We sell outdoor toys and ride-ons through retail chains and want an electric go-kart for one child in next year's range.
Families will use it on drives, yards and paths, and store it indoors.

1. Rider: one child of up to 50 kg, about 6 to 12 years old, with no adjusting between riders. One and a half times that load must leave no lasting bend.
2. Ground: dry, level paving. The floor must clear it by at least 45 mm.
3. Top speed on the level: 15 to 20 km/h.
4. It must make a U-turn on a path 4 m wide.
5. A child's effort of 70 N on the brake must slow it by at least 1.5 m/s², rolling forward or backward.
6. Letting go of the speed control, or braking, must stop the drive even if one power switching part has failed on. A stalled motor must be protected, and a parent must be able to reset it without tools.
7. Power comes from the two sealed 12 V, 7 Ah batteries that our service network stocks: 151 x 65 x 94 mm each, plus 6 mm for the tabs. They must come out with the motor left in place.
8. It must charge from our 24 V constant-voltage charger, whose round three-pin plug suits a 16 mm panel socket. It must not drive while plugged in.
9. Size: at most 1,150 mm long and 760 mm wide, to pass house doors. Mass: at most 28 kg.
10. Volume: 30,000 a year. Cost aim: 160 euros ex works, without the charger.
11. We have presswork, laser cutting, tube work, machining, welding, painting and assembly. Our regular suppliers cover forging, extrusion, sand and die casting, injection, blow and rotational moulding, composites, rubber, springs, plating, cold heading and electronics.

# The design

**What the numbers ask for**

A 50 kg child with helmet and clothes is about 54 kg, or 530 N, so the frame must take 795 N without yielding. With a 28 kg kart the moving mass is 82 kg. Braking at 1.5 m/s² then needs 123 N at the treads.

Riders from 6 to 12 differ most in leg length. Pedals would need an adjustable seat or pedal box, so I put both controls on the steering wheel: a thumb trigger on the right and a brake lever on the left. Both feet rest on the floor.

**A low frame that shares the load**

The cost aim rules out an aluminium frame, and 28 kg leaves room for steel. The main tubes are 20 x 1.5 mm, notched and MIG welded in a jig. Two side tubes run 420 mm apart beside the seat, with a 30 x 20 mm box spine between them.

Could the side tubes carry the rider alone? With 795 N on the four seat screws, each tube sees 262 N x 219 mm = 57,500 N mm at the rear screw. The 8.2 mm screw hole cuts the section modulus there to about 188 mm³, so the stress is 306 MPa. S355 yields at 355 MPa, which is too close. So ribs under the seat also rest on the spine, and an arched 19 mm rail with a strut stiffens each side. I estimate about 100 MPa with the load shared, still to be tested.

The floor is 1 mm S355 with six pressed ribs, welded under the tubes. Two braces hold the steering column against a 200 N pull on the wheel: even alone, the front one would see 200 N x 250 mm / 66 mm = 760 N, or about 9 MPa.

**One rear axle, and what it costs in a turn**

Driving one rear wheel would let the other turn freely, but a brake on that axle would then act on one side only. A differential adds gears and bearings. I choose a one-piece 20 mm axle, so one pulley drives both wheels and one drum brakes both. One tread must slip in a turn.

The rider and the finished 25 kg kart weigh 775 N. About two thirds of that sits on the rear wheels, 258 N each. The wheel stands 90.5 mm outside its bearing, so the bending moment is 23,400 N mm. At the weakest section, a keyway with a modulus of 642 mm³, that is 36 MPa, and about 110 MPa with a threefold bump. The bar is 42CrMo4, bought tempered and ground, so only its ends and keyways are machined.

All four wheels share one die-cast aluminium hub. At the front, its two 22 mm seats hold 10 x 22 x 6 mm bearings. At the rear, its 16 mm bore and keyway fit the axle. One shape at 120,000 a year pays for its dies quickly. Solid rubber is moulded over a ridge and ten ribs on the rim, so there are no punctures. The tread is 120 mm across.

**Speed, motor and batteries**

A 120 mm wheel turns at 663 rpm at 15 km/h and 884 rpm at 20 km/h. A stock 24 V, 250 W motor runs at 2,650 rpm, so the reduction must lie between 3.0 and 4.0. Pulleys of 48 and 14 teeth give 3.43 in one stage. A chain would do it too, but it needs oil and has open links near a child. I use a 15 mm toothed belt. Its lower pulley hangs under the frame, where fingers and hair could be drawn in, so a polypropylene guard wraps it 2 mm clear and closes the bay round it, except at the axle. The motor plate hinges at its front, and a jackscrew under its free end tensions the belt once the guard's three screws are out. The guard needs slots to pass the axle, and they stay open for 15 mm above it, which lets a child's finger in. Two clip-in fillers, laid over the axle on either side of the pulley, must close them to about 2.5 mm, and are then to be tried with a child-size test finger.

The charger fixes 24 V, so the batteries are in series. Motor above batteries would stack 101 mm on 94 mm. Side by side, they fit under a cover 148 mm above the frame's centre plane, and the batteries lift past the motor. They stand in a tray between two bay tubes, under one strap.

**Turning within 4 m**

A rack would steer well but adds a housing and gears. A flat control arm on the steering shaft, two tie-rods and two stamped spindles do the same job. The arm turns 33.6° before its corner meets the front beam, which gives about 33° at the inner wheel and 27° at the outer. The outer kingpin's path has a radius of 730 / sin 27° = 1,608 mm. The tread's outer edge is 90 mm further out, so the turn is 3.4 m across.

The kingpins turn in acetal bushes that can be renewed. The stub axles are cold headed, with a 10 mm journal for the bearings. With 130 N on a wheel 18 mm from the journal's root, the stress is 2,340 / 98 = 24 MPa. An 8 mm journal in 608 bearings would see 47 MPa, but a kerb strike loads it far harder, and 10 mm is 10³ / 8³ = 1.95 times as strong in the same hub. The 16 mm washer on the outer bearing reaches only 0.75 mm past its inner ring, so a 24 mm washer under the nut and a 20 mm head on the stub overlap the outer rings and keep the wheel on.

**A brake that prefers one direction**

At 123 N and a 60 mm wheel radius, the axle needs 7.4 N m. A disc and caliper would grip equally both ways, but cost more than a drum, a lined strip and a stamped arm. I take the band brake: a 50 mm drum wrapped through 219°. With friction of 0.35, the tight end pulls e^(0.35 x 3.82) = 3.8 times as hard as the slack end. I anchor the tight end for forward travel. Rolling backward, that advantage is lost.

The released lining clears the drum by 0.6 mm and grips after about 8 of the arm's 22 degrees, which leaves the rest for wear and stretch. A plastic guard covers the band from below.

**Stopping the drive**

The controller's board, drawn here without its components, is to carry a relay and a transistor in series with the motor, so either can stop it if the other fails on. Letting go of the trigger must open the relay, and so must a switch at the brake lever. A 15 A breaker in the motor's lead sees the whole stall current. Its button, the charging socket and the main switch sit in a row under a slot in the motor cover. The socket's third pin is to bar the drive. The controller's case is die cast, for cooling, and closed by a foam gasket.

**Making it at 30,000 a year**

Tubes are sawn, bent and notched, with gaps of 0.1 mm for the weld. Brackets, hangers and yokes are stamped, and any bends have an inside radius of one thickness. The seat (3.5 mm wall) and the steering and motor covers (2.5 mm) are injection-moulded polypropylene with draft and no undercuts. Blow moulding would suit the seat, but not its ribs and screw bosses. Bearings, belt, pulleys, motor, trigger, switches and fasteners are bought.

**Order of assembly**

1. Weld and coat the frame and the steering wheel, then press in nuts, studs and plugs.
2. Fit the spindles and front wheels, then the brake band and arm.
3. Slide the axle through the drum, pulley and belt, and fit its bearings and wheels.
4. Fit the controller, motor and batteries, and tension the belt.
5. Lay the cable and leads, and screw on the steering cover.
6. Put in the bare steering wheel, then clamp on the trigger and lever.
7. Set the brake wire and fit the brake and belt guards.
8. Join the control arm and tie-rods, then fit the motor cover and the seat.

**Check against the brief**

- Rider load: to be tested; estimate about 100 MPa at 795 N. Fit for ages 6 to 12: to be tested with children.
- Floor clearance: met, 53 mm at the nose against 45 mm. Other parts hang lower: the brake guard and the control arm's screws at about 22 mm, the brake bracket at 21 mm, the axle's hangers at 18 mm and the belt guard at about 14 mm. A raised kerb edge will find them first and could stop the kart dead, so sloped skids must carry them over it; their shape has to be tested at speed.
- Speed: 17.5 km/h at the motor's rated speed; to be tested, because a light load lets the motor run faster. Above 3,030 rpm the kart would pass 20 km/h, and the controller must then limit it.
- U-turn: 3.4 m by the outer wheel's angle; to be tested, because the two front wheels don't share one turning centre and the solid axle pushes the kart wide.
- Braking forward: to be tested; I estimate 11 N m, or 2.2 m/s². Backward: missed, at about 3 N m, or 0.6 m/s². That is the price of the simple band, so a disc and caliper must replace it, sized and tested for at least 7.4 N m both ways from 70 N at the lever. They will cost more, and must sit beside the battery tray, which is only 31 mm above the axle, with a disc no larger than the axle pulley.
- Drive cut-off: missed until the board's circuit is worked out, so that the relay and the transistor can each stop the motor alone; then to be tested with each failure. Stall protection: to be tested. Reset without tools: met by the breaker's button, which stands 2 mm above the slot in the motor cover.
- Batteries: met. The pair takes 151 x 130 mm in a tray 153 x 132 mm inside, and lifts out 6 mm clear of the motor. The seat and motor cover come off first, with eight screws.
- Charger: the plug fits the 16 mm socket, but the charge runs through the same board. Charging and the drive lock are both missed until its circuit feeds the batteries and reads the third pin.
- Size: met, 1,042 mm long and 686 mm wide over the rear treads, or about 693 mm over the front ones at full lock, within 1,150 x 760 mm. Mass: met as drawn, 25 kg against 28 kg; the two-way brake and the skids must fit in the 3 kg left.
- Cost: the 160 euros aren't shown; parts, tooling and labour are still to be priced, with the two-way brake. The steel frame, shared hub, single axle and brake, and stock bought parts serve it.

I also accept that the belt comes off only with the axle and that the tie-rods can't be adjusted. Even the 10 mm stubs may bend in a hard kerb strike, and a child could then lose the steering, so they still need a kerb test before release, and a thicker journal if they bend. Apart from the controller and the batteries, the electrics aren't sealed, which suits dry ground only.

**Open points**

The model below doesn't have these yet, and all four hold up its release:

- the two-way brake
- the fillers for the belt guard's slots
- the skids
- the circuit on the controller's board

design.py (build123d, millimetres) builds the pieces and their assembly, and ends with product, the parts list, where each made piece names the folder of its shop programs. Its other words: bodies: what moves as one, the first standing still; joins: how the copies of a body hold; joints: a tree, each at 0 in the pose drawn; stops: copies that meet at the end of a range; loops: pins that close a linkage; couples: gears, screws, belts and cables; followers: pushed along until they touch; rolls: how it runs on the floor; springs: their two ends; cables: drawn only; order: each copy with the way it comes from, and how far; show: about six seconds of the product at work; along: threaded on before the wire is fixed; seat: steadied by a rider; carries: the load of its use; yearly: how many are made in a year; spec: the ratings, loads, sizes and flows of such a product. Part 1 of 4:

FILE: design.py
"""Children's electric go-kart: welded tube frame, 24 V belt drive, tie-rod steering, band brake."""
from functools import cache
from math import acos, asin, atan2, cos, degrees, hypot, pi, radians, sin, sqrt, tan

from build123d import *


# Stance. The chassis has x to the rear from the front axle, and z up from the middle of the frame tubes.
WHEELBASE, FRONT_WHEEL_Y, REAR_WHEEL_Y = 730, 297, 307
FRONT_DROP, REAR_DROP = 9, 35  # axles below the frame
FRONT_SPOKE_TURN = -31

# Wheel
WHEEL_D, WHEEL_W, RIM_D, RIM_W, RIM_WALL = 120, 72, 85, 70, 2.5
SPOKES, SPOKE_W, HUB_D, HUB_W, CAST_DRAFT = 5, (4, 7), 29, 36, 1.6  # the spokes widen toward the rim
HUB_BORE, RIM_RIBS, RIM_RIB = 16, 10, (3, 2.5, 28)  # ribs under the tread: width, height, length
FRONT_BEARING, REAR_BEARING = (10, 22, 6), (20, 37, 9)  # 6900 and 6904: bore, outside, width
FRONT_SEAT, REAR_SEAT = FRONT_BEARING[1] - 0.01, REAR_BEARING[1] - 0.015  # M7
SPACER_OVER = 0.3

# Frame
TUBE, WALL, THIN_WALL = 20, 1.5, 1.2
R = TUBE / 2
SADDLE_SHORT, WELD_GAP = 4, 0.1  # a notched tube ends short of its mate's axis
SIDE_Y, KNEE_X, KNEE_R = 210, 245, 1000
NOSE_X, NOSE_R, NOSE_SWEEP, NOSE_Y = -136, 440, 14, 140
TAIL_X, TAIL_R, TAIL_SWEEP = 844, 1000, 10.5
CROSS_X, SPINE_W = 645, 30
RAIL_D, RAIL_X, RAIL_PEAK, RAIL_R = 19, (42, 726), (502, 283, 97), 340
STRUT_D, STRUT_X = 16, (350, 418)
BUMPER_D, BUMPER_OUT, BUMPER_Z, STAY_D = 13, 25, 48, 12
FRONT_BUMPER_Y, FRONT_HORN_L, FRONT_STAYS = 163, 28, (-11, 11)
REAR_BUMPER_Y, REAR_HORN_L, REAR_STAYS = 228, 42, (-9, 0, 9)
FLOOR_T, FLOOR_LAP, RIB_L, RIB_H = 1, 2, 20, 2
FLOOR_RIBS = [(61, 59, 161), (136, 59, 172), (196, 40, 180)]  # front x, inner y, outer y; they run at 45 degrees
CABLE_HOLE, CABLE_SLOT = (505, -28), (36, 14)
TAB_T, TAB_W, JACK_REACH, CLINCH_HOLE, CLINCH_H = 3, 24, 26, 8.7, 4
HANGER_T, HANGER_BOLTS = 4, [(-28, 12), (28, 12), (0, -30.5)]

# Steering. The column leans back and the kingpins stand plumb; heights are along them, from the front axle.
LEAN, COLUMN_X, COLUMN_D, COLUMN_TOP = 13, 39, 25, 161
BRACES = [(-85, 121), (120, 105)]  # foot on the spine, height on the column
BEAM_D, BEAM_WALL, BEAM_Z, BEAM_END, KINGPIN_Y = 25, 2.5, -4, 11, 243
YOKE_T, YOKE_WEB, YOKE_HALF, YOKE_EAR = 4, 21.5, 20, 15
KINGPIN_SEAT, KINGPIN_FLANGE, KINGPIN_FLOAT = 11, 16, 0.3
STOP_X, STOP_Y, STOP_R = 10.5, 24, 5  # the control arm's corners, which meet the beam
SPINDLE_ARM, CONTROL_ARM, CONTROL_Y, ARM_T = 53, 46, 14, YOKE_T
ROD_D, ROD_EYE, ROD_FLAT, ROD_HOLE, ROD_BUSH_L, ROD_BUSH_FLANGE = 8, 10, 28, 8.3, 4, 1.5
SHAFT_D, SHAFT_FLATS, NECK_D, SHAFT_FLOAT = 16, 10, 20, 1
SHAFT_LEAD, BUSH_LEAD = 1.2, 1.5  # chamfers that lead the shaft into the hidden lower bush
BUSH_L, BUSH_FLANGE, BARB_AT, BARB_D, BARB_H, BARB_HOLE = 24, 2, 21, 4.6, 0.8, 5.5
STUB_COLLAR_D, STUB_SPACER_BORE, BOOT_L, BOOT_END, BOOT_BORE = 13, 10.4, 36, 24, 23.7
STUB_HEAD_D, STUB_HEAD_GAP = 20, 1  # the head stops short of the bearing's outer ring, and keeps the wheel from sliding inward
LOOP_D, LOOP_Z, LOOP_R, LOOP_FRONT, LOOP_REAR = 22, 273, 33, (-101, 80), (59, 51)
SPOKE_Z, SPOKE_R, CROSS_SPOKE_X, CROSS_SPOKE_Y, REAR_SPOKE_X = 190, 32, (-54, -25), 40, 45
TRIGGER_X, TRIGGER_Y, LEVER_X, LEVER_DROOP = -88, 27, -83, 45
GRIP_BORE = LOOP_D + 0.25  # the 7/8 inch handlebar clamp, which slides over the tube's powder coat

# Brake lever, in its own plane: x along the grip, y toward it
LEVER_T, LEVER_SLOT, CHEEK_T, CLAMP_W, CLAMP_SLIT, LEVER_PIN_L = 7, 8, 3.8, 28, 5, 16
LEVER_PIVOT, CLAMP_SCREW, LEVER_NOSE, CUT_OFF_Y = (1, -34), (1, -19), -18, -44
ADJUSTER_AT, ADJUSTER_TURN, ADJUSTER_L, NIPPLE_AT = (-41, -57), 170, 15, (-9, -62)
LEVER_SWING, WIRE_TURN = 32.5, 157  # the lever meets the grip; the middle of the wire's slot

# Rear axle and drive
AXLE_D, AXLE_END, SPACER_D, SPACER_WALL = 20, 341, 25, 2.3
SHIM_T, END_PLAY = 1, 0.2  # the shims are chosen to suit the welded hangers
WHEEL_KEY, HUB_KEY, KEY_PLAY = (5, 16, 3, 2.3), (6, 25, 3.5, 2.8), 0.05  # DIN 6885: width, length, depth in shaft and hub; the hubs slide on (D10)
HOUSING_D, HOUSING_T, HOUSING_LIP, LUG_T, BOSS_D = 44, 4, 2.5, 3, 10.4
BELT_PITCH, BELT_TEETH, BELT_W, BELT_Y, AXLE_TEETH, MOTOR_TEETH = 5, 80, 15, 140, 48, 14  # HTD 5M
MOTOR_D, MOTOR_L, MOTOR_FACE_Y, MOTOR_FOOT_Y, MOTOR_HEIGHT, MOTOR_HOLES = 101, 76, 129, 101, 55, (95, 42)
PLATE_T, PLATE_W, PLATE_Y, PLATE_END, BELT_NOTCH = 2.5, 82, 107.5, 812, 72  # the belt pulls between the hinge's ears, in line with the jackscrew
PIVOT_D, PIVOT_HOLE, JACK_TURNS, SMALL_HUB_Z = 14, 6.2, 28, -14
BELT_GUARD_R, BELT_GUARD_Y, BELT_GUARD_FLANGE, JACK_HOLE = 45.5, 16, (-81.5, 107, -56, 88.5), (68, 9)  # about the axle pulley; the hole's x and radius

# Band brake, about the axle
DRUM_D, DRUM_W, DRUM_HUB_D, DRUM_HUB_L, DRUM_EDGE = 50, 22, 36, 12, 0.6
BAND_T, BAND_W, LINING_T, BAND_CLEAR = 0.8, 18, 2.5, 0.6
EYE_R, EYE_SLANT, EYE_LAP, RIVETS, RIVET_HOLE = 3.2, 20, 22, (6, 16), 4.1
ANCHOR, LIVE, CABLE_ARM = (-56, -28), (-61, -12), 44
CRANK_T, CRANK_W, CRANK_WEB, BRACKET_T, BRACKET_W, BRACKET_X = 2, 24, 13.5, 2, 30, 630
SPRING_D, SPRING_WIRE, SWIVEL_D, SPRING_SEAT = 13, 1.2, 10, (15, 5.3, 1.2)
PINCH_SOCKET, HOLD_SOCKET = (3, 4), (5, 6)  # in the swivel's ends: across flats, depth
GUARD_R, GUARD_Y, GUARD_FRONT, GUARD_STUDS = 36.5, 17, -42, (59, 48)

# Electrics
BATTERY, TRAY_AT, TRAY, TRAY_T, STRAP_X, STRAP_W = (65, 151, 94), (744, -18, -4), (156, 135, 14), 1.5, 41, 25  # 12 V 7 Ah block
PANEL_T, PANEL_X, PANEL_Y, PANEL_Z, PANEL_REACH, PANEL_FOOT, SLOT_Y = 2, (678, 808), -118, 138, 38, 28, -97
TIE_HEIGHT, STUD_D, STUD_L = 65, 4, 12
TIE, SMALL_TIE, TIE_HOLE, TIE_HOLE_IN, LEAD_TIE_Z, CHARGE_TIE_Z = (3.6, 1.2), (2.5, 1), 6, 13.5, 95, 62  # ties: width, thickness
TRIM_W, TRIM_NOSE, TRIM_LEG, TRIM_L = 6.5, 2.5, 7, 118  # the trim on the panel's front edge
FUSE_TIE_Y, CONNECTOR_TIE_Y, TIE_NOTCH, FUSE_D, FUSE_GRIP, CONNECTOR_GRIP = 32, -52, (36, 8), 10, 15.5, 7.5  # the ties grip beside cap and latches
CONNECTORS, CHARGE_CONNECTOR = [(13, 9, -88), (9, 9, -29), (12, 18, 28)], (15, 10)  # trigger, brake, motor: width, height, angle round the cross tube
BREAKER_X, SOCKET_X, SWITCH_X, SWITCH_CUT = 716, 748, 785, (28.5, 22)

# Controller, with z out from the panel
CASE_AT, CASE_L, CASE_W, CASE_H, CASE_WALL, CASE_DRAFT, CASE_STUDS = (752, 64), 107, 73, 33, 2.5, 1.5, (68, 87)
CASE_FINS, FIN_PITCH, FIN_H, GASKET, GASKET_GAP = 6, 8, 6, (111, 77, 3), 2
LEADS_Z, LEADS_HOLE, LEADS_R, LEAD_D, BUNDLE_R = 16, 18, 5.5, 3, 4
BOARD, BOARD_HOLES, BOARD_Z, HEAT_PAD, HEAT_PAD_AT = (96, 62, 1.6), (86, 52), 27, (30, 27, 1.5), (-24, -10)
BOARD_PADS = {"B+": (-43, 18), "M+": (-43, 8), "M-": (-43, -14), "B-": (-2, -28), "trigger": (5, -28), "brake": (23, -28), "charger": (45, -18), "battery": (45, 15)}

# Seat and covers. Outlines are (x, z, corner radius).
SEAT_WALL, COVER_WALL = 3.5, 2.5
SEAT_Y, SEAT_LEAN, BOLSTER_Y, BOLSTER_R = 187, 2.5, 145, 10
BOLSTER = [(356, -40, 0), (358, 43, 16), (576, 114, 290), (707, 287, 19), (713, -40, 0)]
SEAT_BACK_EDGE = [(588, -R), (612, 30), (640, 78), (707, 228)]
DISH, POMMEL_H, POMMEL_W = 17, 14, 90
SEAT_TAB_X, SEAT_TAB_Y, SEAT_TAB_Z, SEAT_BOLTS = (437, 526), 227, 25, (453, 511)
SEAT_RIBS = (420, 480, 540)
WEDGE = [(-138, -40, 0), (-136, 17, 8), (68, 134, 9), (190, -40, 0)]
WEDGE_Y, WEDGE_LEAN, CHANNEL_Y, CHANNEL_Z, CHANNEL_END = 35, 5, 19.5, 23, 385
COLUMN_SLOT, COVER_SCREWS = (44, 88), (-116, 373)
BOX_Y, BOX_Z, BOX_REAR, BOX_FRONT, BOX_R = 167, 144, (816, 831), (612, 668), 8
BAND_Y, BAND_RISE, FLANGE_Y, FLANGE_X = 27, 4, 199, 634
BOX_SCREW_X, BOX_SCREW_Y, BOX_SLOT = (672, 792), 187, (701, 807, 27)

UP = (Align.CENTER, Align.CENTER, Align.MIN)
DOWN = (Align.CENTER, Align.CENTER, Align.MAX)
X, Y, Z = Vector(1, 0, 0), Vector(0, 1, 0), Vector(0, 0, 1)
SIDES = (-1, 1)  # left, right


# ---------------------------------------------------------------- shaping helpers
def spot(frame, x=0, y=0, z=0):
    return (frame * Pos(x, y, z)).position


def way(frame, x=0, y=0, z=1):
    return spot(frame, x, y, z) - frame.position


def between(a, b, x):
    """The point of the line a-b that lies at x."""
    a, b = Vector(a), Vector(b)
    return a + (b - a) * ((x - a.X) / (b.X - a.X))


def flipped(v, side):
    return Vector(v.X, side * v.Y, v.Z)


def outline(corners, inset=0):
    """A face through corners (x, y, radius), set in by inset."""
    face = Face(Wire.make_polygon([c[:2] for c in corners]))
    for x, y, radius in corners:
        if radius:
            face = face.fillet_2d(radius, [face.vertices().sort_by_distance((x, y, 0))[0]])
    wire = face.outer_wire().offset_2d(-inset, Kind.INTERSECTION) if inset else face.outer_wire()
    return Face(wire) if Face(wire).normal_at().Z > 0 else -Face(wire)


def drafted(face, z0, z1, draft):
    """A face raised or sunk from z0 to z1, narrowing by the draft."""
    start = Pos(0, 0, z0) * face
    return Solid.extrude_taper(start if z1 > z0 else -start, (0, 0, z1 - z0), draft)


def both_ways(face, half, draft):
    upper = drafted(face, 0, half, draft)
    return upper.fuse(upper.mirror(Plane.XY))


def block(x0, x1, y0, y1, z0, z1, draft, radius=0):
    return drafted(outline([(x0, y0, radius), (x1, y0, radius), (x1, y1, radius), (x0, y1, radius)]), z0, z1, draft)


def across(face, half):
    """A side outline (x, z), drawn out across the kart."""
    return Solid.extrude(Pos(0, half, 0) * (Plane.XZ * face), (0, -2 * half, 0))


def turned(points):
    """A body of revolution about z, from (radius, z) points."""
    return Solid.revolve(Plane.XZ * Face(Wire.make_polygon(points)), 360, Axis.Z)


def arch(radius, length):
    """An opening with a round top about the x axis, open downward."""
    legs = outline([(-radius - 1, -40, 0), (radius + 1, -40, 0), (radius, 0, 0), (-radius, 0, 0)])
    return Solid.extrude(Plane.YZ.offset(-length / 2) * (legs + Face(Wire.make_circle(radius))).face(), (length, 0, 0))


def ring(outer, inner, height):
    with BuildPart() as part:
        Cylinder(outer / 2, height, align=UP)
        Hole(inner / 2)
    return part.part


K_FACTOR = 0.38  # all bends are square, with an inside radius of one thickness


def allowance(t):
    return pi / 2 * t * (1 + K_FACTOR)


def unrolled(out, height, t):
    """Where a point of a flange lies in the blank: the flange's outer face is at out, the point at height."""
    return out + height - 4 * t + allowance(t)


def folded(blank, t, flanges=()):
    """A blank with its flanges (direction, outer face) bent up."""
    part = Solid.extrude(blank.face(), (0, 0, t))
    for turn, out in flanges:
        part, root = part.rotate(Axis.Z, -turn), out - 2 * t
        hinge = Axis((root, 0, 2 * t), -Y)
        base = part.split(Plane.YZ.offset(root), Keep.BOTTOM)
        legs = [leg.translate(-allowance(t) * X).rotate(hinge, 90) for leg in split(part, Plane.YZ.offset(root + allowance(t))).solids()]
        knees = [Solid.revolve(face, 90, hinge) for face in base.faces().group_by(Axis.X)[-1]]
        part = base.fuse(*knees, *legs).clean().rotate(Axis.Z, turn)
    with BuildPart() as piece:
        add(part)
    return piece.part


class Tube:
    """A tube through points of the frame, with its own z along the first run and its bends toward its own x.
    saddles: {end: (axis, diameter)} of the tube it is notched to; mitres: {end: outward normal}; holes: (centre, axis, diameter)."""

    def __init__(self, d, wall, points, radius=0, saddles={}, mitres={}, holes=(), short=SADDLE_SHORT):
        points = [Vector(p) for p in points]
        heading = (points[1] - points[0]).normalized()
        toward = heading.cross(points[2] - points[1]).cross(heading) if radius else None
        plane = Plane(points[0], x_dir=toward, z_dir=heading)
        self.d, self.wall, self.radius, self.place = d, wall, radius, plane.location
        self.points = [plane.to_local_coords(p) for p in points]
        local = lambda v: plane.to_local_coords(points[0] + v).normalized()
        outward = {0: -Z, -1: (self.points[-1] - self.points[-2]).normalized()}
        self.bores = [(plane.to_local_coords(Vector(at)), local(axis), size, 2 * d) for at, axis, size in holes]
        self.mitres = {end: Plane(self.points[end], z_dir=local(normal)) for end, normal in mitres.items()}
        for end, (axis, size) in saddles.items():
            inward, axis = -outward[end], local(axis)
            slant, axis = radians(min(a := inward.get_angle(axis), 180 - a)), axis * (1 if inward.dot(axis) > 0 else -1)
            reach = (size * cos(slant) + d) / 2 / sin(slant)
            self.bores.append((self.points[end] + inward * WELD_GAP + axis * ((reach - d / 2) / 2), axis, size, reach + d))
            self.points[end] += inward * short
        for end, face in self.mitres.items():
            self.points[end] += outward[end] * (d / 2 * tan(radians(face.z_dir.get_angle(outward[end]))) + 1)

    def part(self):
        with BuildPart() as tube:
            with BuildLine() as path:
                FilletPolyline(self.points, radius=self.radius) if self.radius else Line(self.points)
            with BuildSketch(Plane(self.points[0])):
                Circle(self.d / 2)
                Circle(self.d / 2 - self.wall, mode=Mode.SUBTRACT)
            sweep(path=path.line)
            for face in self.mitres.values():
                with Locations(face):
                    Cylinder(2 * self.d, 2 * self.d, align=UP, mode=Mode.SUBTRACT)
            for centre, axis, size, length in self.bores:
                with Locations(Plane(centre, z_dir=axis)):
                    Cylinder(size / 2, length, mode=Mode.SUBTRACT)
        return tube.part


# ---------------------------------------------------------------- frame
def bow(apex, radius, sweep, half, z=0):
    """Left end, corner and right end of a tube bowed across the kart; a negative radius bows it to the rear."""
    corner = apex - radius * (1 / cos(radians(sweep)) - 1)
    end = corner + half * tan(radians(sweep)) * radius / abs(radius)
    return [Vector(end, -half, z), Vector(corner, 0, z), Vector(end, half, z)]


def on_bow(apex, radius, angle):
    """A frame on a bowed tube, with x pointing out of the kart and y along the tube."""
    return Pos(apex + radius, 0, 0) * Rot(0, 0, angle + 180 * (radius > 0)) * Pos(abs(radius), 0, 0)


def bumper(points, radius):
    return Tube(BUMPER_D, THIN_WALL, points, radius, {0: (X, BUMPER_D), -1: (X, BUMPER_D)}, short=3)


def horn(points, length):
    """The short tube across a bumper's right end."""
    return Tube(BUMPER_D, THIN_WALL, [points[-1] + length * X, points[-1] - (length * X).normalized() * BUMPER_D / 2])


def bay_tube(y, holes=()):
    frame = on_bow(TAIL_X, -TAIL_R, degrees(asin(y / TAIL_R)))
    return Tube(TUBE, WALL, [(CROSS_X, y, 0), frame.position], saddles={0: (Y, TUBE), -1: (way(frame, 0, 1, 0), TUBE)}, holes=holes)


def rail(side):
    return Tube(RAIL_D, WALL, [flipped(p, side) for p in RAIL], RAIL_R, {0: (flipped(SIDE_WAY, side), TUBE), -1: (X, TUBE)})


def strut(side):
    points = [between(*RAIL[:2], STRUT_X[0]), Vector(STRUT_X[1], SIDE_Y, 0)]
    return Tube(STRUT_D, THIN_WALL, [flipped(p, side) for p in points], saddles={0: (flipped(RAIL[1] - RAIL[0], side), RAIL_D), -1: (X, TUBE)})


def brace(foot, height):
    return Tube(TUBE, WALL, [spot(PIVOTS, COLUMN_X, 0, height), (foot, 0, R)], saddles={0: (way(PIVOTS), COLUMN_D)}, mitres={-1: -Z})


RAKE = degrees(atan2(REAR_DROP - FRONT_DROP, WHEELBASE))
PIVOTS, PLUMB = (Pos(0, 0, -FRONT_DROP) * Rot(0, lean, 0) for lean in (LEAN, RAKE))
NOSE, TAIL = bow(NOSE_X, NOSE_R, NOSE_SWEEP, NOSE_Y), bow(TAIL_X, -TAIL_R, TAIL_SWEEP, SIDE_Y)
KNEE = Vector(KNEE_X, SIDE_Y, 0)
SIDE_WAY = (KNEE - NOSE[-1]).normalized()
SIDE = [NOSE[-1] - SIDE_WAY * R, KNEE, TAIL[-1] + X * R]
RAIL = [between(NOSE[-1], KNEE, RAIL_X[0]), Vector(RAIL_PEAK), Vector(RAIL_X[1], SIDE_Y, 0)]
FRONT_BOW = bow(NOSE_X - BUMPER_OUT, NOSE_R + BUMPER_OUT, NOSE_SWEEP, FRONT_BUMPER_Y, BUMPER_Z)
REAR_BOW = bow(TAIL_X + BUMPER_OUT, -TAIL_R - BUMPER_OUT, TAIL_SWEEP, REAR_BUMPER_Y, BUMPER_Z)
BAY_Y = [TRAY_AT[1] + side * (TRAY[1] / 2 + R) for side in SIDES]
BELT_GUARD_SCREWS = [Vector(668, BAY_Y[1], 0), Vector(800, BAY_Y[1], 0), on_bow(TAIL_X, -TAIL_R, 10).position]  # two in the right bay tube, one in the tail tube
BELT_GUARD_HOLES = [(p - 2.5 * R * Z, Z, 3.3) for p in BELT_GUARD_SCREWS]  # through the lower wall only
BEAM_AT = spot(PLUMB, 0, 0, BEAM_Z)
ROD_T = 0.4 * ROD_D
ROD_Z, ROD_TWIST = BEAM_Z - YOKE_HALF - ROD_BUSH_L / 2, LEAN - RAKE
OUTER_EYE = Vector(SPINDLE_ARM, KINGPIN_Y, ROD_Z).rotate(Axis.Y, -ROD_TWIST)
INNER_EYE = Vector(COLUMN_X + CONTROL_ARM, CONTROL_Y, OUTER_EYE.Z)
ARM_Z = INNER_EYE.Z + ROD_BUSH_L / 2
COLUMN_FOOT = ARM_Z + ARM_T + BUSH_FLANGE + SHAFT_FLOAT
PIVOT_Z = R + PIVOT_D / 2
SLEEVE_HOLE = 8.2

SIDE_TUBE = Tube(TUBE, WALL, SIDE, KNEE_R, holes=[((x, SIDE_Y, 0), Z, SLEEVE_HOLE) for x in SEAT_BOLTS])  # plugged square ends
NOSE_TUBE = Tube(TUBE, WALL, NOSE, NOSE_R, {0: (flipped(SIDE_WAY, -1), TUBE), -1: (SIDE_WAY, TUBE)})
TAIL_TUBE = Tube(TUBE, WALL, TAIL, TAIL_R, {0: (X, TUBE), -1: (X, TUBE)}, holes=BELT_GUARD_HOLES[2:])
CROSS_TUBE = Tube(TUBE, WALL, [(CROSS_X, side * SIDE_Y, 0) for side in SIDES], saddles={0: (X, TUBE), -1: (X, TUBE)})
LEFT_BAY_TUBE, RIGHT_BAY_TUBE = bay_tube(BAY_Y[0]), bay_tube(BAY_Y[1], BELT_GUARD_HOLES[:2])

LEFT_RAIL, RIGHT_RAIL = map(rail, SIDES)
LEFT_STRUT, RIGHT_STRUT = map(strut, SIDES)
FRONT_BUMPER, REAR_BUMPER = bumper(FRONT_BOW, NOSE_R + BUMPER_OUT), bumper(REAR_BOW, TAIL_R + BUMPER_OUT)
FRONT_HORN, REAR_HORN = horn(FRONT_BOW, FRONT_HORN_L), horn(REAR_BOW, -REAR_HORN_L)
STAY = Tube(STAY_D, THIN_WALL, [(0, 0, 0), (BUMPER_OUT, 0, BUMPER_Z)], saddles={0: (Y, TUBE), -1: (Y, BUMPER_D)})
BEAM = Tube(BEAM_D, BEAM_WALL, [BEAM_AT + side * (KINGPIN_Y + BEAM_END) * Y for side in SIDES], holes=[
    hole for side in SIDES for hole in [(BEAM_AT + side * KINGPIN_Y * Y, way(PLUMB), KINGPIN_SEAT),
                                        (flipped(between(NOSE[-1], KNEE, BEAM_AT.X), side) - WELD_GAP * Z, flipped(SIDE_WAY, side), TUBE)]])
COLUMN = Tube(COLUMN_D, WALL, [spot(PIVOTS, COLUMN_X, 0, z) for z in (COLUMN_FOOT, COLUMN_TOP)],
              holes=[(spot(PIVOTS, COLUMN_X, 0, z), Y, BARB_HOLE) for z in (COLUMN_FOOT + BARB_AT, COLUMN_TOP - BARB_AT)])
FRONT_BRACE, REAR_BRACE = (brace(*b) for b in BRACES)
PIVOT_TUBE = Tube(PIVOT_D, (PIVOT_D - PIVOT_HOLE) / 2, [(CROSS_X, PLATE_Y + side * (PLATE_W / 2 - PLATE_T - 0.2), PIVOT_Z) for side in SIDES])

make_side_tube, make_nose_tube, make_tail_tube, make_cross_tube = SIDE_TUBE.part, NOSE_TUBE.part, TAIL_TUBE.part, CROSS_TUBE.part
make_left_bay_tube, make_right_bay_tube, make_pivot_tube = LEFT_BAY_TUBE.part, RIGHT_BAY_TUBE.part, PIVOT_TUBE.part

make_left_rail, make_right_rail, make_left_strut, make_right_strut = LEFT_RAIL.part, RIGHT_RAIL.part, LEFT_STRUT.part, RIGHT_STRUT.part
make_front_bumper, make_rear_bumper, make_front_horn, make_rear_horn = FRONT_BUMPER.part, REAR_BUMPER.part, FRONT_HORN.part, REAR_HORN.part
make_stay, make_beam, make_column, make_front_brace, make_rear_brace = STAY.part, BEAM.part, COLUMN.part, FRONT_BRACE.part, REAR_BRACE.part

SPINE_ENDS = (NOSE_X + 6, CROSS_X - 6)
SPINE_BORES = [(Vector(NOSE_X + 0.3, 0, 0), Y, TUBE, 40), (Vector(CROSS_X - WELD_GAP, 0, 0), Y, TUBE, 40), (BEAM_AT + WELD_GAP * Z, Y, BEAM_D, 40),
               (spot(PIVOTS, COLUMN_X, 0, 18), way(PIVOTS), COLUMN_D, 40), *[(Vector(x, 0, R), -Z, 3.3, 8) for x in COVER_SCREWS]]


def make_spine():
    with BuildPart() as spine:
        with BuildSketch(Plane.YZ.offset(SPINE_ENDS[0])):
            RectangleRounded(SPINE_W, TUBE, 2)
            RectangleRounded(SPINE_W - 2 * WALL, TUBE - 2 * WALL, 0.5, mode=Mode.SUBTRACT)
        extrude(amount=SPINE_ENDS[1] - SPINE_ENDS[0])
        for centre, axis, size, length in SPINE_BORES:
            with Locations(Plane(centre, z_dir=axis)):
                Cylinder(size / 2, length, mode=Mode.SUBTRACT)
    return spine.part


def symmetric(corners):
    """The corners of one half, followed by their mirror image."""
    return corners + [(x, -y, radius) for x, y, radius in corners[::-1] if y]


def floor_edge(side):
    x = BEAM_AT.X + side * (BEAM_D / 2 + 0.2)
    return x, between(NOSE[-1], KNEE, x).Y + FLOOR_LAP, 2


def floor_blank():
    edge = SIDE_Y + FLOOR_LAP
    notches = [c for x in SEAT_BOLTS for c in [(x - 11, edge, 2), (x - 11, SIDE_Y - 11, 8), (x + 11, SIDE_Y - 11, 8), (x + 11, edge, 2)]]
    brake = [(CROSS_X + FLOOR_LAP, BRACKET_W / 2 + 6, 2), (BRACKET_X - 6, BRACKET_W / 2 + 6, 4)]  # the bracket is welded to the spine
    with BuildSketch() as blank:
        add(outline(symmetric([floor_edge(1), (KNEE_X, edge, KNEE_R), *notches, (CROSS_X + FLOOR_LAP, edge, 2), *brake])))
        with Locations((COLUMN_X / cos(radians(LEAN)), 0)):
            Circle(COLUMN_D / 2 + 3, mode=Mode.SUBTRACT)
        with Locations(CABLE_HOLE):
            SlotOverall(*CABLE_SLOT, mode=Mode.SUBTRACT)
        with Locations((CROSS_X, FUSE_TIE_Y), (CROSS_X, CONNECTOR_TIE_Y)):  # the ties pass round the cross tube here
            SlotOverall(*TIE_NOTCH, mode=Mode.SUBTRACT)
        fillet(blank.vertices(Select.LAST).group_by(Axis.X)[-1], 2)
    return blank.sketch


def floor_ribs(top):
    """The six pressed ribs, on a face at the height top."""
    ribs = []
    for x, inner, outer in FLOOR_RIBS:
        run = outer - inner
        rib = drafted(outline([(x - 9, inner - 3, 5), (x + RIB_L + 2, inner - 3, 6), (x + run + RIB_L + 9, outer + 3, 5), (x + run - 2, outer + 3, 6)]), top - 0.5, top + RIB_H, 55)
        ribs += [rib, rib.mirror(Plane.XZ)]
    return ribs


def make_floor():
    with BuildPart() as floor:
        extrude(floor_blank(), FLOOR_T)
        add(floor_ribs(FLOOR_T))
        add(floor_ribs(0), mode=Mode.SUBTRACT)
    return floor.part


def make_nose_floor():
    with BuildPart() as floor:
        with BuildSketch():
            add(outline(symmetric([(NOSE[1].X - FLOOR_LAP, 0, NOSE_R), (NOSE[-1].X - FLOOR_LAP, NOSE_Y + FLOOR_LAP, 2), floor_edge(-1)])))
        extrude(amount=FLOOR_T)
    return floor.part


def tab(reach):
    """A lug with its hole at the origin, welded on by its edge at x = reach."""
    with BuildPart() as lug:
        with BuildSketch():
            add(outline(symmetric([(-TAB_W / 2, TAB_W / 2, 6), (reach, TAB_W / 2, 1.5)])))
        extrude(amount=TAB_T)
        Hole(CLINCH_HOLE / 2)
    return lug.part


def make_cover_tab():
    return tab(SIDE_Y - BOX_SCREW_Y - R * sin(acos(1 - TAB_T / R)))


def make_jack_tab():
    return tab(JACK_REACH)


def make_hanger():
    top = REAR_DROP - R
    with BuildPart() as hanger:
        with BuildSketch():
            add(outline([(-43, top, 2), (-43, 2, 10), (-12, -42, 12), (12, -42, 12), (43, 2, 10), (43, top, 2)]))
            Circle(16, mode=Mode.SUBTRACT)
            with Locations(*HANGER_BOLTS):
                Circle(3.3, mode=Mode.SUBTRACT)
        extrude(amount=HANGER_T)
    return hanger.part


TRAY_FLANGES = [(0, TRAY[0] / 2), (90, TRAY[1] / 2), (180, TRAY[0] / 2), (270, TRAY[1] / 2)]


def tray_blank():
    length, width, height = TRAY
    with BuildSketch() as blank:
        Rectangle(2 * unrolled(length / 2, height, TRAY_T), width - 7 * TRAY_T)
        Rectangle(length - 7 * TRAY_T, 2 * unrolled(width / 2, height, TRAY_T))
        with Locations(*[(STRAP_X, side * (width / 2 + 11)) for side in SIDES]):  # the strap passes inside the bay tubes
            Rectangle(STRAP_W + 4, 30, mode=Mode.SUBTRACT)
        fillet(blank.vertices(), 1)
        with Locations((WHEELBASE - TRAY_AT[0], -TRAY_AT[1])), GridLocations(*GUARD_STUDS, 2, 2):
            Circle(STUD_D / 2, mode=Mode.SUBTRACT)
    return blank.sketch


def make_tray():
    return folded(tray_blank(), TRAY_T, TRAY_FLANGES)


PANEL_FLANGES = [(90, -R), (270, PANEL_Z)]


def panel_blank():
    """The wall, with y downward. Its foot lies on the left bay tube, and its top ends at the batteries' edge."""
    top, foot = lambda reach: -unrolled(PANEL_Z, reach, PANEL_T), unrolled(-R, PANEL_FOOT, PANEL_T)
    with BuildSketch() as blank:
        add(outline([(PANEL_X[0], top(PANEL_REACH), 5), (PANEL_X[1], top(PANEL_REACH), 5), (PANEL_X[1], foot, 2), (PANEL_X[0], foot, 2)]))
        for x, size in ((BREAKER_X, 11.2), (SOCKET_X, 16.2)):
            with Locations((x, top(SLOT_Y - PANEL_Y))):
                Circle(size / 2, mode=Mode.SUBTRACT)
        with Locations((SWITCH_X, top(SLOT_Y - PANEL_Y))):
            RectangleRounded(*SWITCH_CUT, 0.4, mode=Mode.SUBTRACT)
        with Locations((CASE_AT[0], -CASE_AT[1])), GridLocations(*CASE_STUDS, 2, 2):
            Circle(STUD_D / 2, mode=Mode.SUBTRACT)
        with Locations(*[(PANEL_X[0] + TIE_HOLE_IN, -z) for z in (LEAD_TIE_Z, CHARGE_TIE_Z)]):
            Circle(TIE_HOLE / 2, mode=Mode.SUBTRACT)
    return blank.sketch


def make_panel():
    return folded(panel_blank(), PANEL_T, PANEL_FLANGES)


# ---------------------------------------------------------------- steering
YOKE_FLANGES = [(90, YOKE_HALF), (270, YOKE_HALF)]


def yoke_blank(side):
    """The web, with an ear above, and an ear and the steering arm below."""
    pin = unrolled(YOKE_HALF, YOKE_WEB, YOKE_T)
    ear, arm = YOKE_EAR, SPINDLE_ARM + 9
    corners = [(-ear, pin + ear, 12), (ear, pin + ear, 12), (ear, 9 - pin, 4), (arm, 9 - pin, 8), (arm, -9 - pin, 8), (-ear, -pin - ear, 12)]
    with BuildSketch() as blank:
        add(outline([(x, side * y, radius) for x, y, radius in corners]))
        with Locations((0, pin), (0, -pin)):
            Circle(SLEEVE_HOLE / 2, mode=Mode.SUBTRACT)
        with Locations((SPINDLE_ARM, -side * pin)):
            Circle(2.6, mode=Mode.SUBTRACT)
    return blank.sketch


def make_left_yoke():
    return folded(yoke_blank(-1), YOKE_T, YOKE_FLANGES)


def make_right_yoke():
    return folded(yoke_blank(1), YOKE_T, YOKE_FLANGES)


KINGPIN_FACE = YOKE_HALF - YOKE_T - KINGPIN_FLOAT / 2


def make_kingpin_bush():
    """The yoke's ear bears on its flat face, at z = 0; the flange's other side is a saddle on the beam."""
    bore, seat, flange, length = SLEEVE_HOLE / 2, KINGPIN_SEAT / 2 - 0.04, KINGPIN_FLANGE / 2, 10
    with BuildPart() as bush:
        Cone(flange, flange - 0.15, length - 2, align=UP)
        with Locations((0, 0, KINGPIN_FACE)):
            Cylinder(BEAM_D / 2, 2 * KINGPIN_FLANGE, rotation=(90, 0, 0), mode=Mode.SUBTRACT)
        Cone(seat + 0.04, seat - 0.06, length, align=UP)
        Cone(bore + 0.05, bore - 0.05, length, align=UP, mode=Mode.SUBTRACT)
    return bush.part


STUB_COLLAR = FRONT_WHEEL_Y - HUB_W / 2 - KINGPIN_Y - YOKE_WEB
STUB_THREAD = (STUB_COLLAR + HUB_W - 1, STUB_COLLAR + HUB_W + 15)
STUB_JOURNAL = FRONT_BEARING[0] - 0.01  # g6


def stub_profile(journal=STUB_JOURNAL, thread=8):
    start, end = STUB_THREAD
    head = STUB_COLLAR - STUB_HEAD_GAP
    return [(0, 0), (STUB_HEAD_D / 2, 0), (STUB_HEAD_D / 2, head), (STUB_COLLAR_D / 2, head), (STUB_COLLAR_D / 2, STUB_COLLAR), (journal / 2, STUB_COLLAR), (journal / 2, start), (thread / 2, start), (thread / 2, end - 0.8),
            (3.2, end), (0, end)]


def make_stub_axle():
    with BuildPart() as stub:
        add(turned(stub_profile()))
    return stub.part


def boot_profile(folds=5):
    r, pitch = BEAM_D / 2, (BOOT_L - 6) / folds
    ridge = [p for k in range(folds) for p in [(r + 1.8, 3 + k * pitch), (r + 3.2, 4.5 + k * pitch), (r + 3.2, 6 + k * pitch), (r + 1.8, 7.5 + k * pitch)]]
    return [(BOOT_BORE / 2, 0), (r + 1.8, 0), *ridge, (r + 1.8, BOOT_L), (BOOT_BORE / 2, BOOT_L)]


def make_boot():
    with BuildPart() as boot:
        add(turned(boot_profile()))
    return boot.part


ROD_L = (OUTER_EYE - INNER_EYE).length


def tie_rod(side):
    """Its outer eye, at +x, is twisted to suit the plumb kingpin."""
    flat, width = ROD_L / 2 + ROD_EYE - ROD_FLAT, 1.96 * ROD_D
    with BuildPart() as eye:
        with BuildSketch(Plane.YZ.offset(flat - 1.2 * ROD_D)):
            Circle(ROD_D / 2)
        with BuildSketch(Plane.YZ.offset(flat)):
            Rectangle(width, ROD_T)
        loft()
        with Locations((flat + ROD_FLAT / 2, 0, 0)):
            Box(ROD_FLAT, width, ROD_T)
        with Locations((ROD_L / 2, 0, 0)):
            Hole(ROD_HOLE / 2)
    with BuildPart() as rod:
        Cylinder(ROD_D / 2, 2 * (flat - 1.2 * ROD_D), rotation=(0, 90, 0))
        add([Rot(-side * ROD_TWIST, 0, 0) * eye.part, Rot(0, 0, 180) * eye.part])
    return rod.part


def make_left_tie_rod():
    return tie_rod(-1)


def make_right_tie_rod():
    return tie_rod(1)


ROD_BUSH = [(2.6, ROD_BUSH_FLANGE), (6.5, ROD_BUSH_FLANGE), (6.5, 0), (4, 0), (4, -ROD_BUSH_L), (2.6, -ROD_BUSH_L)]


def make_rod_bush():
    """Its screw clamps it to the arm, and leaves the rod's eye free."""
    with BuildPart() as bush:
        add(turned(ROD_BUSH))
    return bush.part


def make_control_arm():
    with BuildPart() as arm:
        with BuildSketch():
            add(outline(symmetric([(-STOP_X - STOP_R, STOP_Y + STOP_R, STOP_R), (-4, STOP_Y + STOP_R, 5), (14, 14, 15), (CONTROL_ARM - 4, CONTROL_Y + 9, 8), (CONTROL_ARM + 9, CONTROL_Y + 9, 8)])))
            with BuildSketch(mode=Mode.SUBTRACT):
                Circle(SHAFT_D / 2 + 0.05)
                Rectangle(2 * SHAFT_D, SHAFT_FLATS + 0.1, mode=Mode.INTERSECT)
            with Locations(*[(CONTROL_ARM, side * CONTROL_Y) for side in SIDES]):
                Circle(2.6, mode=Mode.SUBTRACT)
        extrude(amount=ARM_T)
    return arm.part


def make_steering_bush():
    """It slips into the column, and two barbed fingers snap into the cross hole; the shaft then keeps them there."""
    bore, wall = SHAFT_D / 2 + 0.1, COLUMN_D / 2 - WALL
    with BuildPart() as barbs:
        with BuildSketch(Plane.YZ):
            Polygon((0, -BUSH_L), (wall - 0.7, -BUSH_L), (wall + BARB_H, 0.8 - BARB_AT), (wall + BARB_H, 0), (0, 0), align=None)
            mirror(about=Plane.YZ)
        extrude(amount=BARB_D, both=True)
        with Locations((0, 0, -BARB_AT)):
            Cylinder(BARB_D / 2, COLUMN_D, rotation=(90, 0, 0), mode=Mode.INTERSECT)
        Cylinder(wall - 1, 2 * BUSH_L, mode=Mode.SUBTRACT)
    with BuildPart() as bush:
        add(turned([(bore, BUSH_FLANGE), (COLUMN_D / 2, BUSH_FLANGE), (COLUMN_D / 2, 0), (wall - 0.08, 0), (wall - 0.38, -BUSH_L),
                    (bore + 0.3 + BUSH_LEAD, -BUSH_L), (bore + 0.3, 2 * BUSH_LEAD - BUSH_L)]))
        add(barbs.part)
        with BuildSketch(Plane.XZ), Locations(*[(side * 4, -BUSH_L) for side in SIDES]):
            Trapezoid(2.8, 16.5, 88.5, align=(Align.CENTER, Align.MIN))
        extrude(amount=COLUMN_D, both=True, mode=Mode.SUBTRACT)
    return bush.part


SHAFT_NECK, SHAFT_TOP, SHAFT_TIP = COLUMN_TOP + BUSH_FLANGE, SPOKE_Z - 6, ARM_Z - 13
SHAFT_SHOULDER = ARM_Z + 0.2


def shaft_profile(thread=8):
    return [(0, SHAFT_TIP), (3.2, SHAFT_TIP), (thread / 2, SHAFT_TIP + 0.8), (thread / 2, SHAFT_SHOULDER), (SHAFT_D / 2 - SHAFT_LEAD, SHAFT_SHOULDER),
            (SHAFT_D / 2, SHAFT_SHOULDER + SHAFT_LEAD), (SHAFT_D / 2, SHAFT_NECK), (NECK_D / 2, SHAFT_NECK), (NECK_D / 2, SHAFT_TOP), (0, SHAFT_TOP)]


def make_steering_shaft():
    with BuildPart() as shaft:
        add(turned(shaft_profile()))
        with Locations(*[(0, side * (SHAFT_FLATS + SHAFT_D) / 2, ARM_Z + ARM_T) for side in SIDES]):
            Box(SHAFT_D, SHAFT_D, ARM_T, align=DOWN, mode=Mode.SUBTRACT)
        with Locations((0, 0, SPOKE_Z - WELD_GAP)):
            Cylinder(R, 2 * NECK_D, rotation=(0, 90, 0), mode=Mode.SUBTRACT)
    return shaft.part


def on_grip(x, side=1):
    return flipped(between((*LOOP_FRONT, LOOP_Z), (*LOOP_REAR, LOOP_Z), x), side)


GRIP_WAY = (on_grip(1) - on_grip(0)).normalized()
LOOP = Tube(LOOP_D, 2, [on_grip(LOOP_FRONT[0], -1), on_grip(LOOP_REAR[0], -1), on_grip(LOOP_REAR[0]), on_grip(LOOP_FRONT[0])], LOOP_R)
CROSS_SPOKE = Tube(TUBE, 2, [on_grip(CROSS_SPOKE_X[0], -1), *[(CROSS_SPOKE_X[1], side * CROSS_SPOKE_Y, SPOKE_Z) for side in SIDES], on_grip(CROSS_SPOKE_X[0])],
                   SPOKE_R, {0: (flipped(GRIP_WAY, -1), LOOP_D), -1: (GRIP_WAY, LOOP_D)}, short=6)
REAR_SPOKE = Tube(TUBE, 2, [(CROSS_SPOKE_X[1], 0, SPOKE_Z), (REAR_SPOKE_X, 0, SPOKE_Z), (LOOP_REAR[0], 0, LOOP_Z)], SPOKE_R, {0: (Y, TUBE), -1: (Y, LOOP_D)}, short=6)
TRIGGER_STUB = Tube(LOOP_D, 2, [(TRIGGER_X, TRIGGER_Y, LOOP_Z), on_grip(TRIGGER_X)], saddles={-1: (GRIP_WAY, LOOP_D)})
make_loop, make_cross_spoke, make_rear_spoke, make_trigger_stub = LOOP.part, CROSS_SPOKE.part, REAR_SPOKE.part, TRIGGER_STUB.part


BEAM_MIDDLE = Vector(0, 0, BEAM_Z).rotate(Axis.Y, -ROD_TWIST)
STOP_GAP = COLUMN_X - BEAM_MIDDLE.X - sqrt((BEAM_D / 2) ** 2 - (BEAM_MIDDLE.Z - ARM_Z - ARM_T) ** 2) - STOP_R
LOCK = degrees(asin(STOP_GAP / hypot(STOP_X, STOP_Y)) - atan2(STOP_X, STOP_Y))


# ---------------------------------------------------------------- wheels and rear axle
def rim_radius(z):
    return RIM_D / 2 + (RIM_W / 2 - abs(z)) * tan(radians(CAST_DRAFT / 2))

@cache
def rim_keys():
    """A ridge round the rim and ribs across it, which lock the tread against sliding off and against creeping round."""
    (width, height, length), root = RIM_RIB, RIM_D / 2 - 1
    top = RIM_D / 2 + height
    with BuildPart() as keys:
        add(turned([(root, -2.5), (top + 0.3, -1.5), (top + 0.5, 0), (top + 0.3, 1.5), (root, 2.5)]))
        with PolarLocations(0, RIM_RIBS):
            add(both_ways(outline([(root + 0.3, -width / 2, 0), (top, -width / 2, 0), (top, width / 2, 0), (root + 0.3, width / 2, 0)]), length / 2, CAST_DRAFT))
    return keys.part


def hub_casting(stock=0.6):
    """The wheel as it leaves the die, with stock in its seats and bore."""
    half, inner, slope = RIM_W / 2, RIM_D / 2 - RIM_WALL, tan(radians(CAST_DRAFT * 2))
    seat, floor, bore = FRONT_BEARING[1] / 2 - stock / 2, HUB_W / 2 - FRONT_BEARING[2] + stock, HUB_BORE / 2 - stock / 2
    side = [(bore - floor * slope / 2, 0), (bore, floor), (seat - FRONT_BEARING[2] * slope, floor), (seat, HUB_W / 2), (HUB_D / 2 - 0.6, HUB_W / 2), (HUB_D / 2 + 2, 14),
            (28, 19), (inner, half - 5), (inner + 0.4, half), (RIM_D / 2, half), (rim_radius(0), 0)]
    with BuildSketch() as windows:
        Circle(inner - 0.2)
        Circle(HUB_D / 2 - 0.7, mode=Mode.SUBTRACT)
        with PolarLocations(0, SPOKES, start_angle=90):
            add(outline(symmetric([(RIM_D / 2, SPOKE_W[1] / 2, 0), (HUB_D / 2 - 2, SPOKE_W[0] / 2, 0)])), mode=Mode.SUBTRACT)
        fillet(windows.vertices(), 3.5)
    with BuildPart() as hub:
        add(turned(side + [(r, -z) for r, z in side[-2:0:-1]]))
        cores = [drafted(window, half, 0, CAST_DRAFT) for window in windows.faces()]
        add(cores + [core.mirror(Plane.XY) for core in cores], mode=Mode.SUBTRACT)
        add(rim_keys())
    return hub.part


def keyway(bore, key):
    """A hub's keyway, toward -y."""
    return Solid.make_box(key[0] + KEY_PLAY, bore / 2 + key[3], 100, Plane((-(key[0] + KEY_PLAY) / 2, -bore / 2 - key[3], -50)))


def make_hub():
    with BuildPart() as hub:
        add(hub_casting())
        Hole(HUB_BORE / 2)
        with Locations(Plane.XY.offset(HUB_W / 2), Plane.YX.offset(HUB_W / 2)):
            Cylinder(FRONT_SEAT / 2, FRONT_BEARING[2], align=DOWN, mode=Mode.SUBTRACT)
        add(keyway(HUB_BORE, WHEEL_KEY), mode=Mode.SUBTRACT)
    return hub.part

def make_tread():
    half, r = WHEEL_W / 2, WHEEL_D / 2
    with BuildPart() as tread:
        with BuildSketch(Plane.XZ) as section:
            with BuildLine():
                Polyline((r - 5.5, half), (RIM_D / 2 + 1.5, half), (RIM_D / 2, RIM_W / 2), (rim_radius(0), 0), (RIM_D / 2, -RIM_W / 2), (RIM_D / 2 + 1.5, -half), (r - 5.5, -half))
                ThreePointArc((r - 5.5, -half), (r, 0), (r - 5.5, half))
            make_face()
            fillet(section.vertices().group_by(Axis.X)[-1], 7)
        revolve()
        add(rim_keys(), mode=Mode.SUBTRACT)
    return tread.part


BEARING_SPACER_L = HUB_W - 2 * FRONT_BEARING[2] + SPACER_OVER


def make_bearing_spacer():
    return ring(STUB_COLLAR_D, STUB_SPACER_BORE, BEARING_SPACER_L)


AXLE_SHOULDER = REAR_WHEEL_Y - HUB_W / 2 + FRONT_BEARING[2]
AXLE_THREAD = REAR_WHEEL_Y + HUB_W / 2 - FRONT_BEARING[2] - 1
BEARING_Y = SIDE_Y + HANGER_T / 2
SPACER_L = REAR_WHEEL_Y - HUB_W / 2 - BEARING_Y - REAR_BEARING[2] - SHIM_T - END_PLAY
AXLE_FIT = 0.02  # the bar is bought tempered and ground; bearings, drum and pulley slide on
PULLEY_KEY_Y, DRUM_KEY_Y = BELT_Y + 5, DRUM_HUB_L / 2
WHEEL_KEY_Y = (AXLE_SHOULDER + AXLE_THREAD) / 2
AXLE_KEYS = [(-WHEEL_KEY_Y, HUB_BORE, WHEEL_KEY), (DRUM_KEY_Y, AXLE_D, HUB_KEY), (PULLEY_KEY_Y, AXLE_D, HUB_KEY), (WHEEL_KEY_Y, HUB_BORE, WHEEL_KEY)]
AXLE_PROFILE = [(0, AXLE_END), (4, AXLE_END), (5, AXLE_END - 1), (5, AXLE_THREAD + 2.5), (3.9, AXLE_THREAD + 2.5), (3.9, AXLE_THREAD), ((HUB_BORE - AXLE_FIT) / 2, AXLE_THREAD),
                ((HUB_BORE - AXLE_FIT) / 2, AXLE_SHOULDER), ((AXLE_D - AXLE_FIT) / 2, AXLE_SHOULDER)]


def key_seat(y, d, key):
    """A frame on the floor of a keyway in the axle, whose own z points to the left."""
    return Plane((0, key[2] - d / 2, -y), x_dir=Z, z_dir=-Y).location


def make_axle():
    with BuildPart() as axle:
        add(turned(AXLE_PROFILE + [(r, -z) for r, z in AXLE_PROFILE[::-1]]))
        for y, d, key in AXLE_KEYS:
            with BuildSketch(Plane(key_seat(y, d, key))):
                SlotOverall(key[1], key[0])
            extrude(amount=key[0], mode=Mode.SUBTRACT)
    return axle.part


def make_axle_spacer():
    return ring(SPACER_D, SPACER_D - 2 * SPACER_WALL, SPACER_L)


STEP_WASHER = [(5.25, 2.5), (13.5, 2.5), (13.5, 0), (FRONT_BEARING[1] / 2 - 0.15, 0), (FRONT_BEARING[1] / 2 - 0.15, -3), (5.25, -3)]


def make_step_washer():
    with BuildPart() as washer:
        add(turned(STEP_WASHER))
    return washer.part


def lugs(hub, radius):
    """A disc with a round lug at each hanger bolt."""
    with BuildSketch() as plate:
        Circle(hub)
        for x, y in HANGER_BOLTS:
            SlotCenterPoint((x / 2, y / 2), (x, y), 2 * radius)
        fillet([v for v in plate.vertices() if abs(hypot(v.X, v.Y) - hub) < 0.01], 2)
    return plate.face()


HOUSING_H = REAR_BEARING[2] + HOUSING_LIP


def housing_casting(stock=0.3):
    seat, depth = REAR_BEARING[1] / 2 - stock, REAR_BEARING[2] - stock
    with BuildPart() as housing:
        add(drafted(lugs(HOUSING_D / 2 + 0.7, 8.5), 0, HOUSING_T, 3))
        Cone(HOUSING_D / 2, HOUSING_D / 2 - 0.4, HOUSING_H, align=UP)
        add(turned([(0, 0), (seat, 0), (seat - 0.5, depth), (16.2, depth), (16, HOUSING_H), (0, HOUSING_H)]), mode=Mode.SUBTRACT)
        with Locations(*HANGER_BOLTS):  # the screws clamp these bosses, not the plastic cover round them
            Cone(BOSS_D / 2 + 0.25, BOSS_D / 2, HOUSING_T + LUG_T, align=UP)
            Cone(3.55, 3.3, HOUSING_T + LUG_T, align=UP, mode=Mode.SUBTRACT)
    return housing.part


def make_bearing_housing():
    with BuildPart() as housing:
        add(housing_casting())
        Cylinder(REAR_SEAT / 2, REAR_BEARING[2], align=UP, mode=Mode.SUBTRACT)
    return housing.part


AXLE_COVER_L = REAR_WHEEL_Y - HUB_W / 2 - BEARING_Y - HOUSING_T - 4
BELL_R, BELL_H = HOUSING_D / 2 + 0.3, HOUSING_H - HOUSING_T + 0.5


def axle_cover_room():
    return turned([(0, 0), (BELL_R, 0), (BELL_R - 0.2, BELL_H - 0.5), (16, BELL_H + 2.5), (SPACER_D / 2 + 1, AXLE_COVER_L), (0, AXLE_COVER_L)])


def make_axle_cover(rings=7):
    pitch = (AXLE_COVER_L - 13) / rings
    steps = [p for k in range(rings) for p in [(18 - k * 0.35, 13 + k * pitch), (17.9 - k * 0.35, 12.5 + (k + 1) * pitch)]]
    with BuildPart() as cover:
        extrude(lugs(BELL_R + 2.5, 8), LUG_T)
        add(turned([(0, 0), (BELL_R + 1.7, 0), (BELL_R + 1.5, BELL_H + 1), *steps, (0, steps[-1][1])]))
        add(axle_cover_room(), mode=Mode.SUBTRACT)
        with Locations(*HANGER_BOLTS):
            Hole(BOSS_D / 2 + 0.3)
    return cover.part


# ---------------------------------------------------------------- belt drive
PITCH_R = [teeth * BELT_PITCH / (2 * pi) for teeth in (AXLE_TEETH, MOTOR_TEETH)]
BELT_C = 100
for _ in range(8):  # the distance between the shafts at which the belt is taut
    BELT_SLANT = asin((PITCH_R[0] - PITCH_R[1]) / BELT_C)
    BELT_C = (BELT_TEETH * BELT_PITCH - PITCH_R[0] * (pi + 2 * BELT_SLANT) - PITCH_R[1] * (pi - 2 * BELT_SLANT)) / (2 * cos(BELT_SLANT))
MOTOR_Z = BELT_C - REAR_DROP
PLATE_Z = MOTOR_Z - MOTOR_HEIGHT
PLATE_FLANGES = [(90, PLATE_W / 2), (270, PLATE_W / 2)]


def motor_plate_blank():
    """Seen from below, about the middle of the plate over the axle. The belt passes through a notch in the right side."""
    pivot, eye = CROSS_X - WHEELBASE, unrolled(PLATE_W / 2, PLATE_Z - PIVOT_Z, PLATE_T)
    with BuildSketch() as blank:
        add(outline(symmetric([(pivot - 8, eye + 7, 6), (PLATE_END - WHEELBASE, eye - 1, 4)])))
        with Locations((0, PLATE_Y - MOTOR_FACE_Y - 0.5)):
            RectangleRounded(BELT_NOTCH, PLATE_W, 6, align=(Align.CENTER, Align.MAX), mode=Mode.SUBTRACT)
        with Locations((0, PLATE_Y - MOTOR_FOOT_Y)), GridLocations(*MOTOR_HOLES, 2, 2):
            Circle(3.3, mode=Mode.SUBTRACT)
        with Locations((pivot, eye), (pivot, -eye)):
            Circle(PIVOT_HOLE / 2, mode=Mode.SUBTRACT)
    return blank.sketch


def make_motor_plate():
    return folded(motor_plate_blank(), PLATE_T, PLATE_FLANGES)


def belt_guard_body(inset=0):
    """It hangs under the frame, with z downward, and wraps the axle pulley."""
    r, low = BELT_GUARD_R, REAR_DROP - R + BELT_GUARD_R
    side = outline([(-r - 1.5, -10, 0), (r + 1.5, -10, 0), (r, low, r - 3), (-r, low, r - 3)], inset)
    return across(side, 2 * BELT_GUARD_Y) & block(-60, 60, inset - BELT_GUARD_Y, BELT_GUARD_Y - inset, -inset, low + 5, 1)


def make_belt_guard():
    """Its flange closes the bay round the belt, except at the slots that let it pass the axle and the pulley's hub; these still need fillers. A hole clears the jackscrew."""
    slots = [Pos(0, y, REAR_DROP - R) * Rot(0, 0, 90) * arch(radius, length) for y, radius, length in ((0, AXLE_D / 2 + 2.5, 300), (-16, 22.5, 12))]
    holes = [Pos(p.X - WHEELBASE, BELT_Y - p.Y, -1) * Solid.make_cylinder(2.25, 5) for p in BELT_GUARD_SCREWS]
    with BuildPart() as guard:
        add([belt_guard_body(), block(*BELT_GUARD_FLANGE, 0, COVER_WALL, 2, 5)])
        add([belt_guard_body(COVER_WALL), *slots, *holes, Pos(JACK_HOLE[0], 0, -1) * Solid.make_cylinder(JACK_HOLE[1], 5)], mode=Mode.SUBTRACT)
    return guard.part
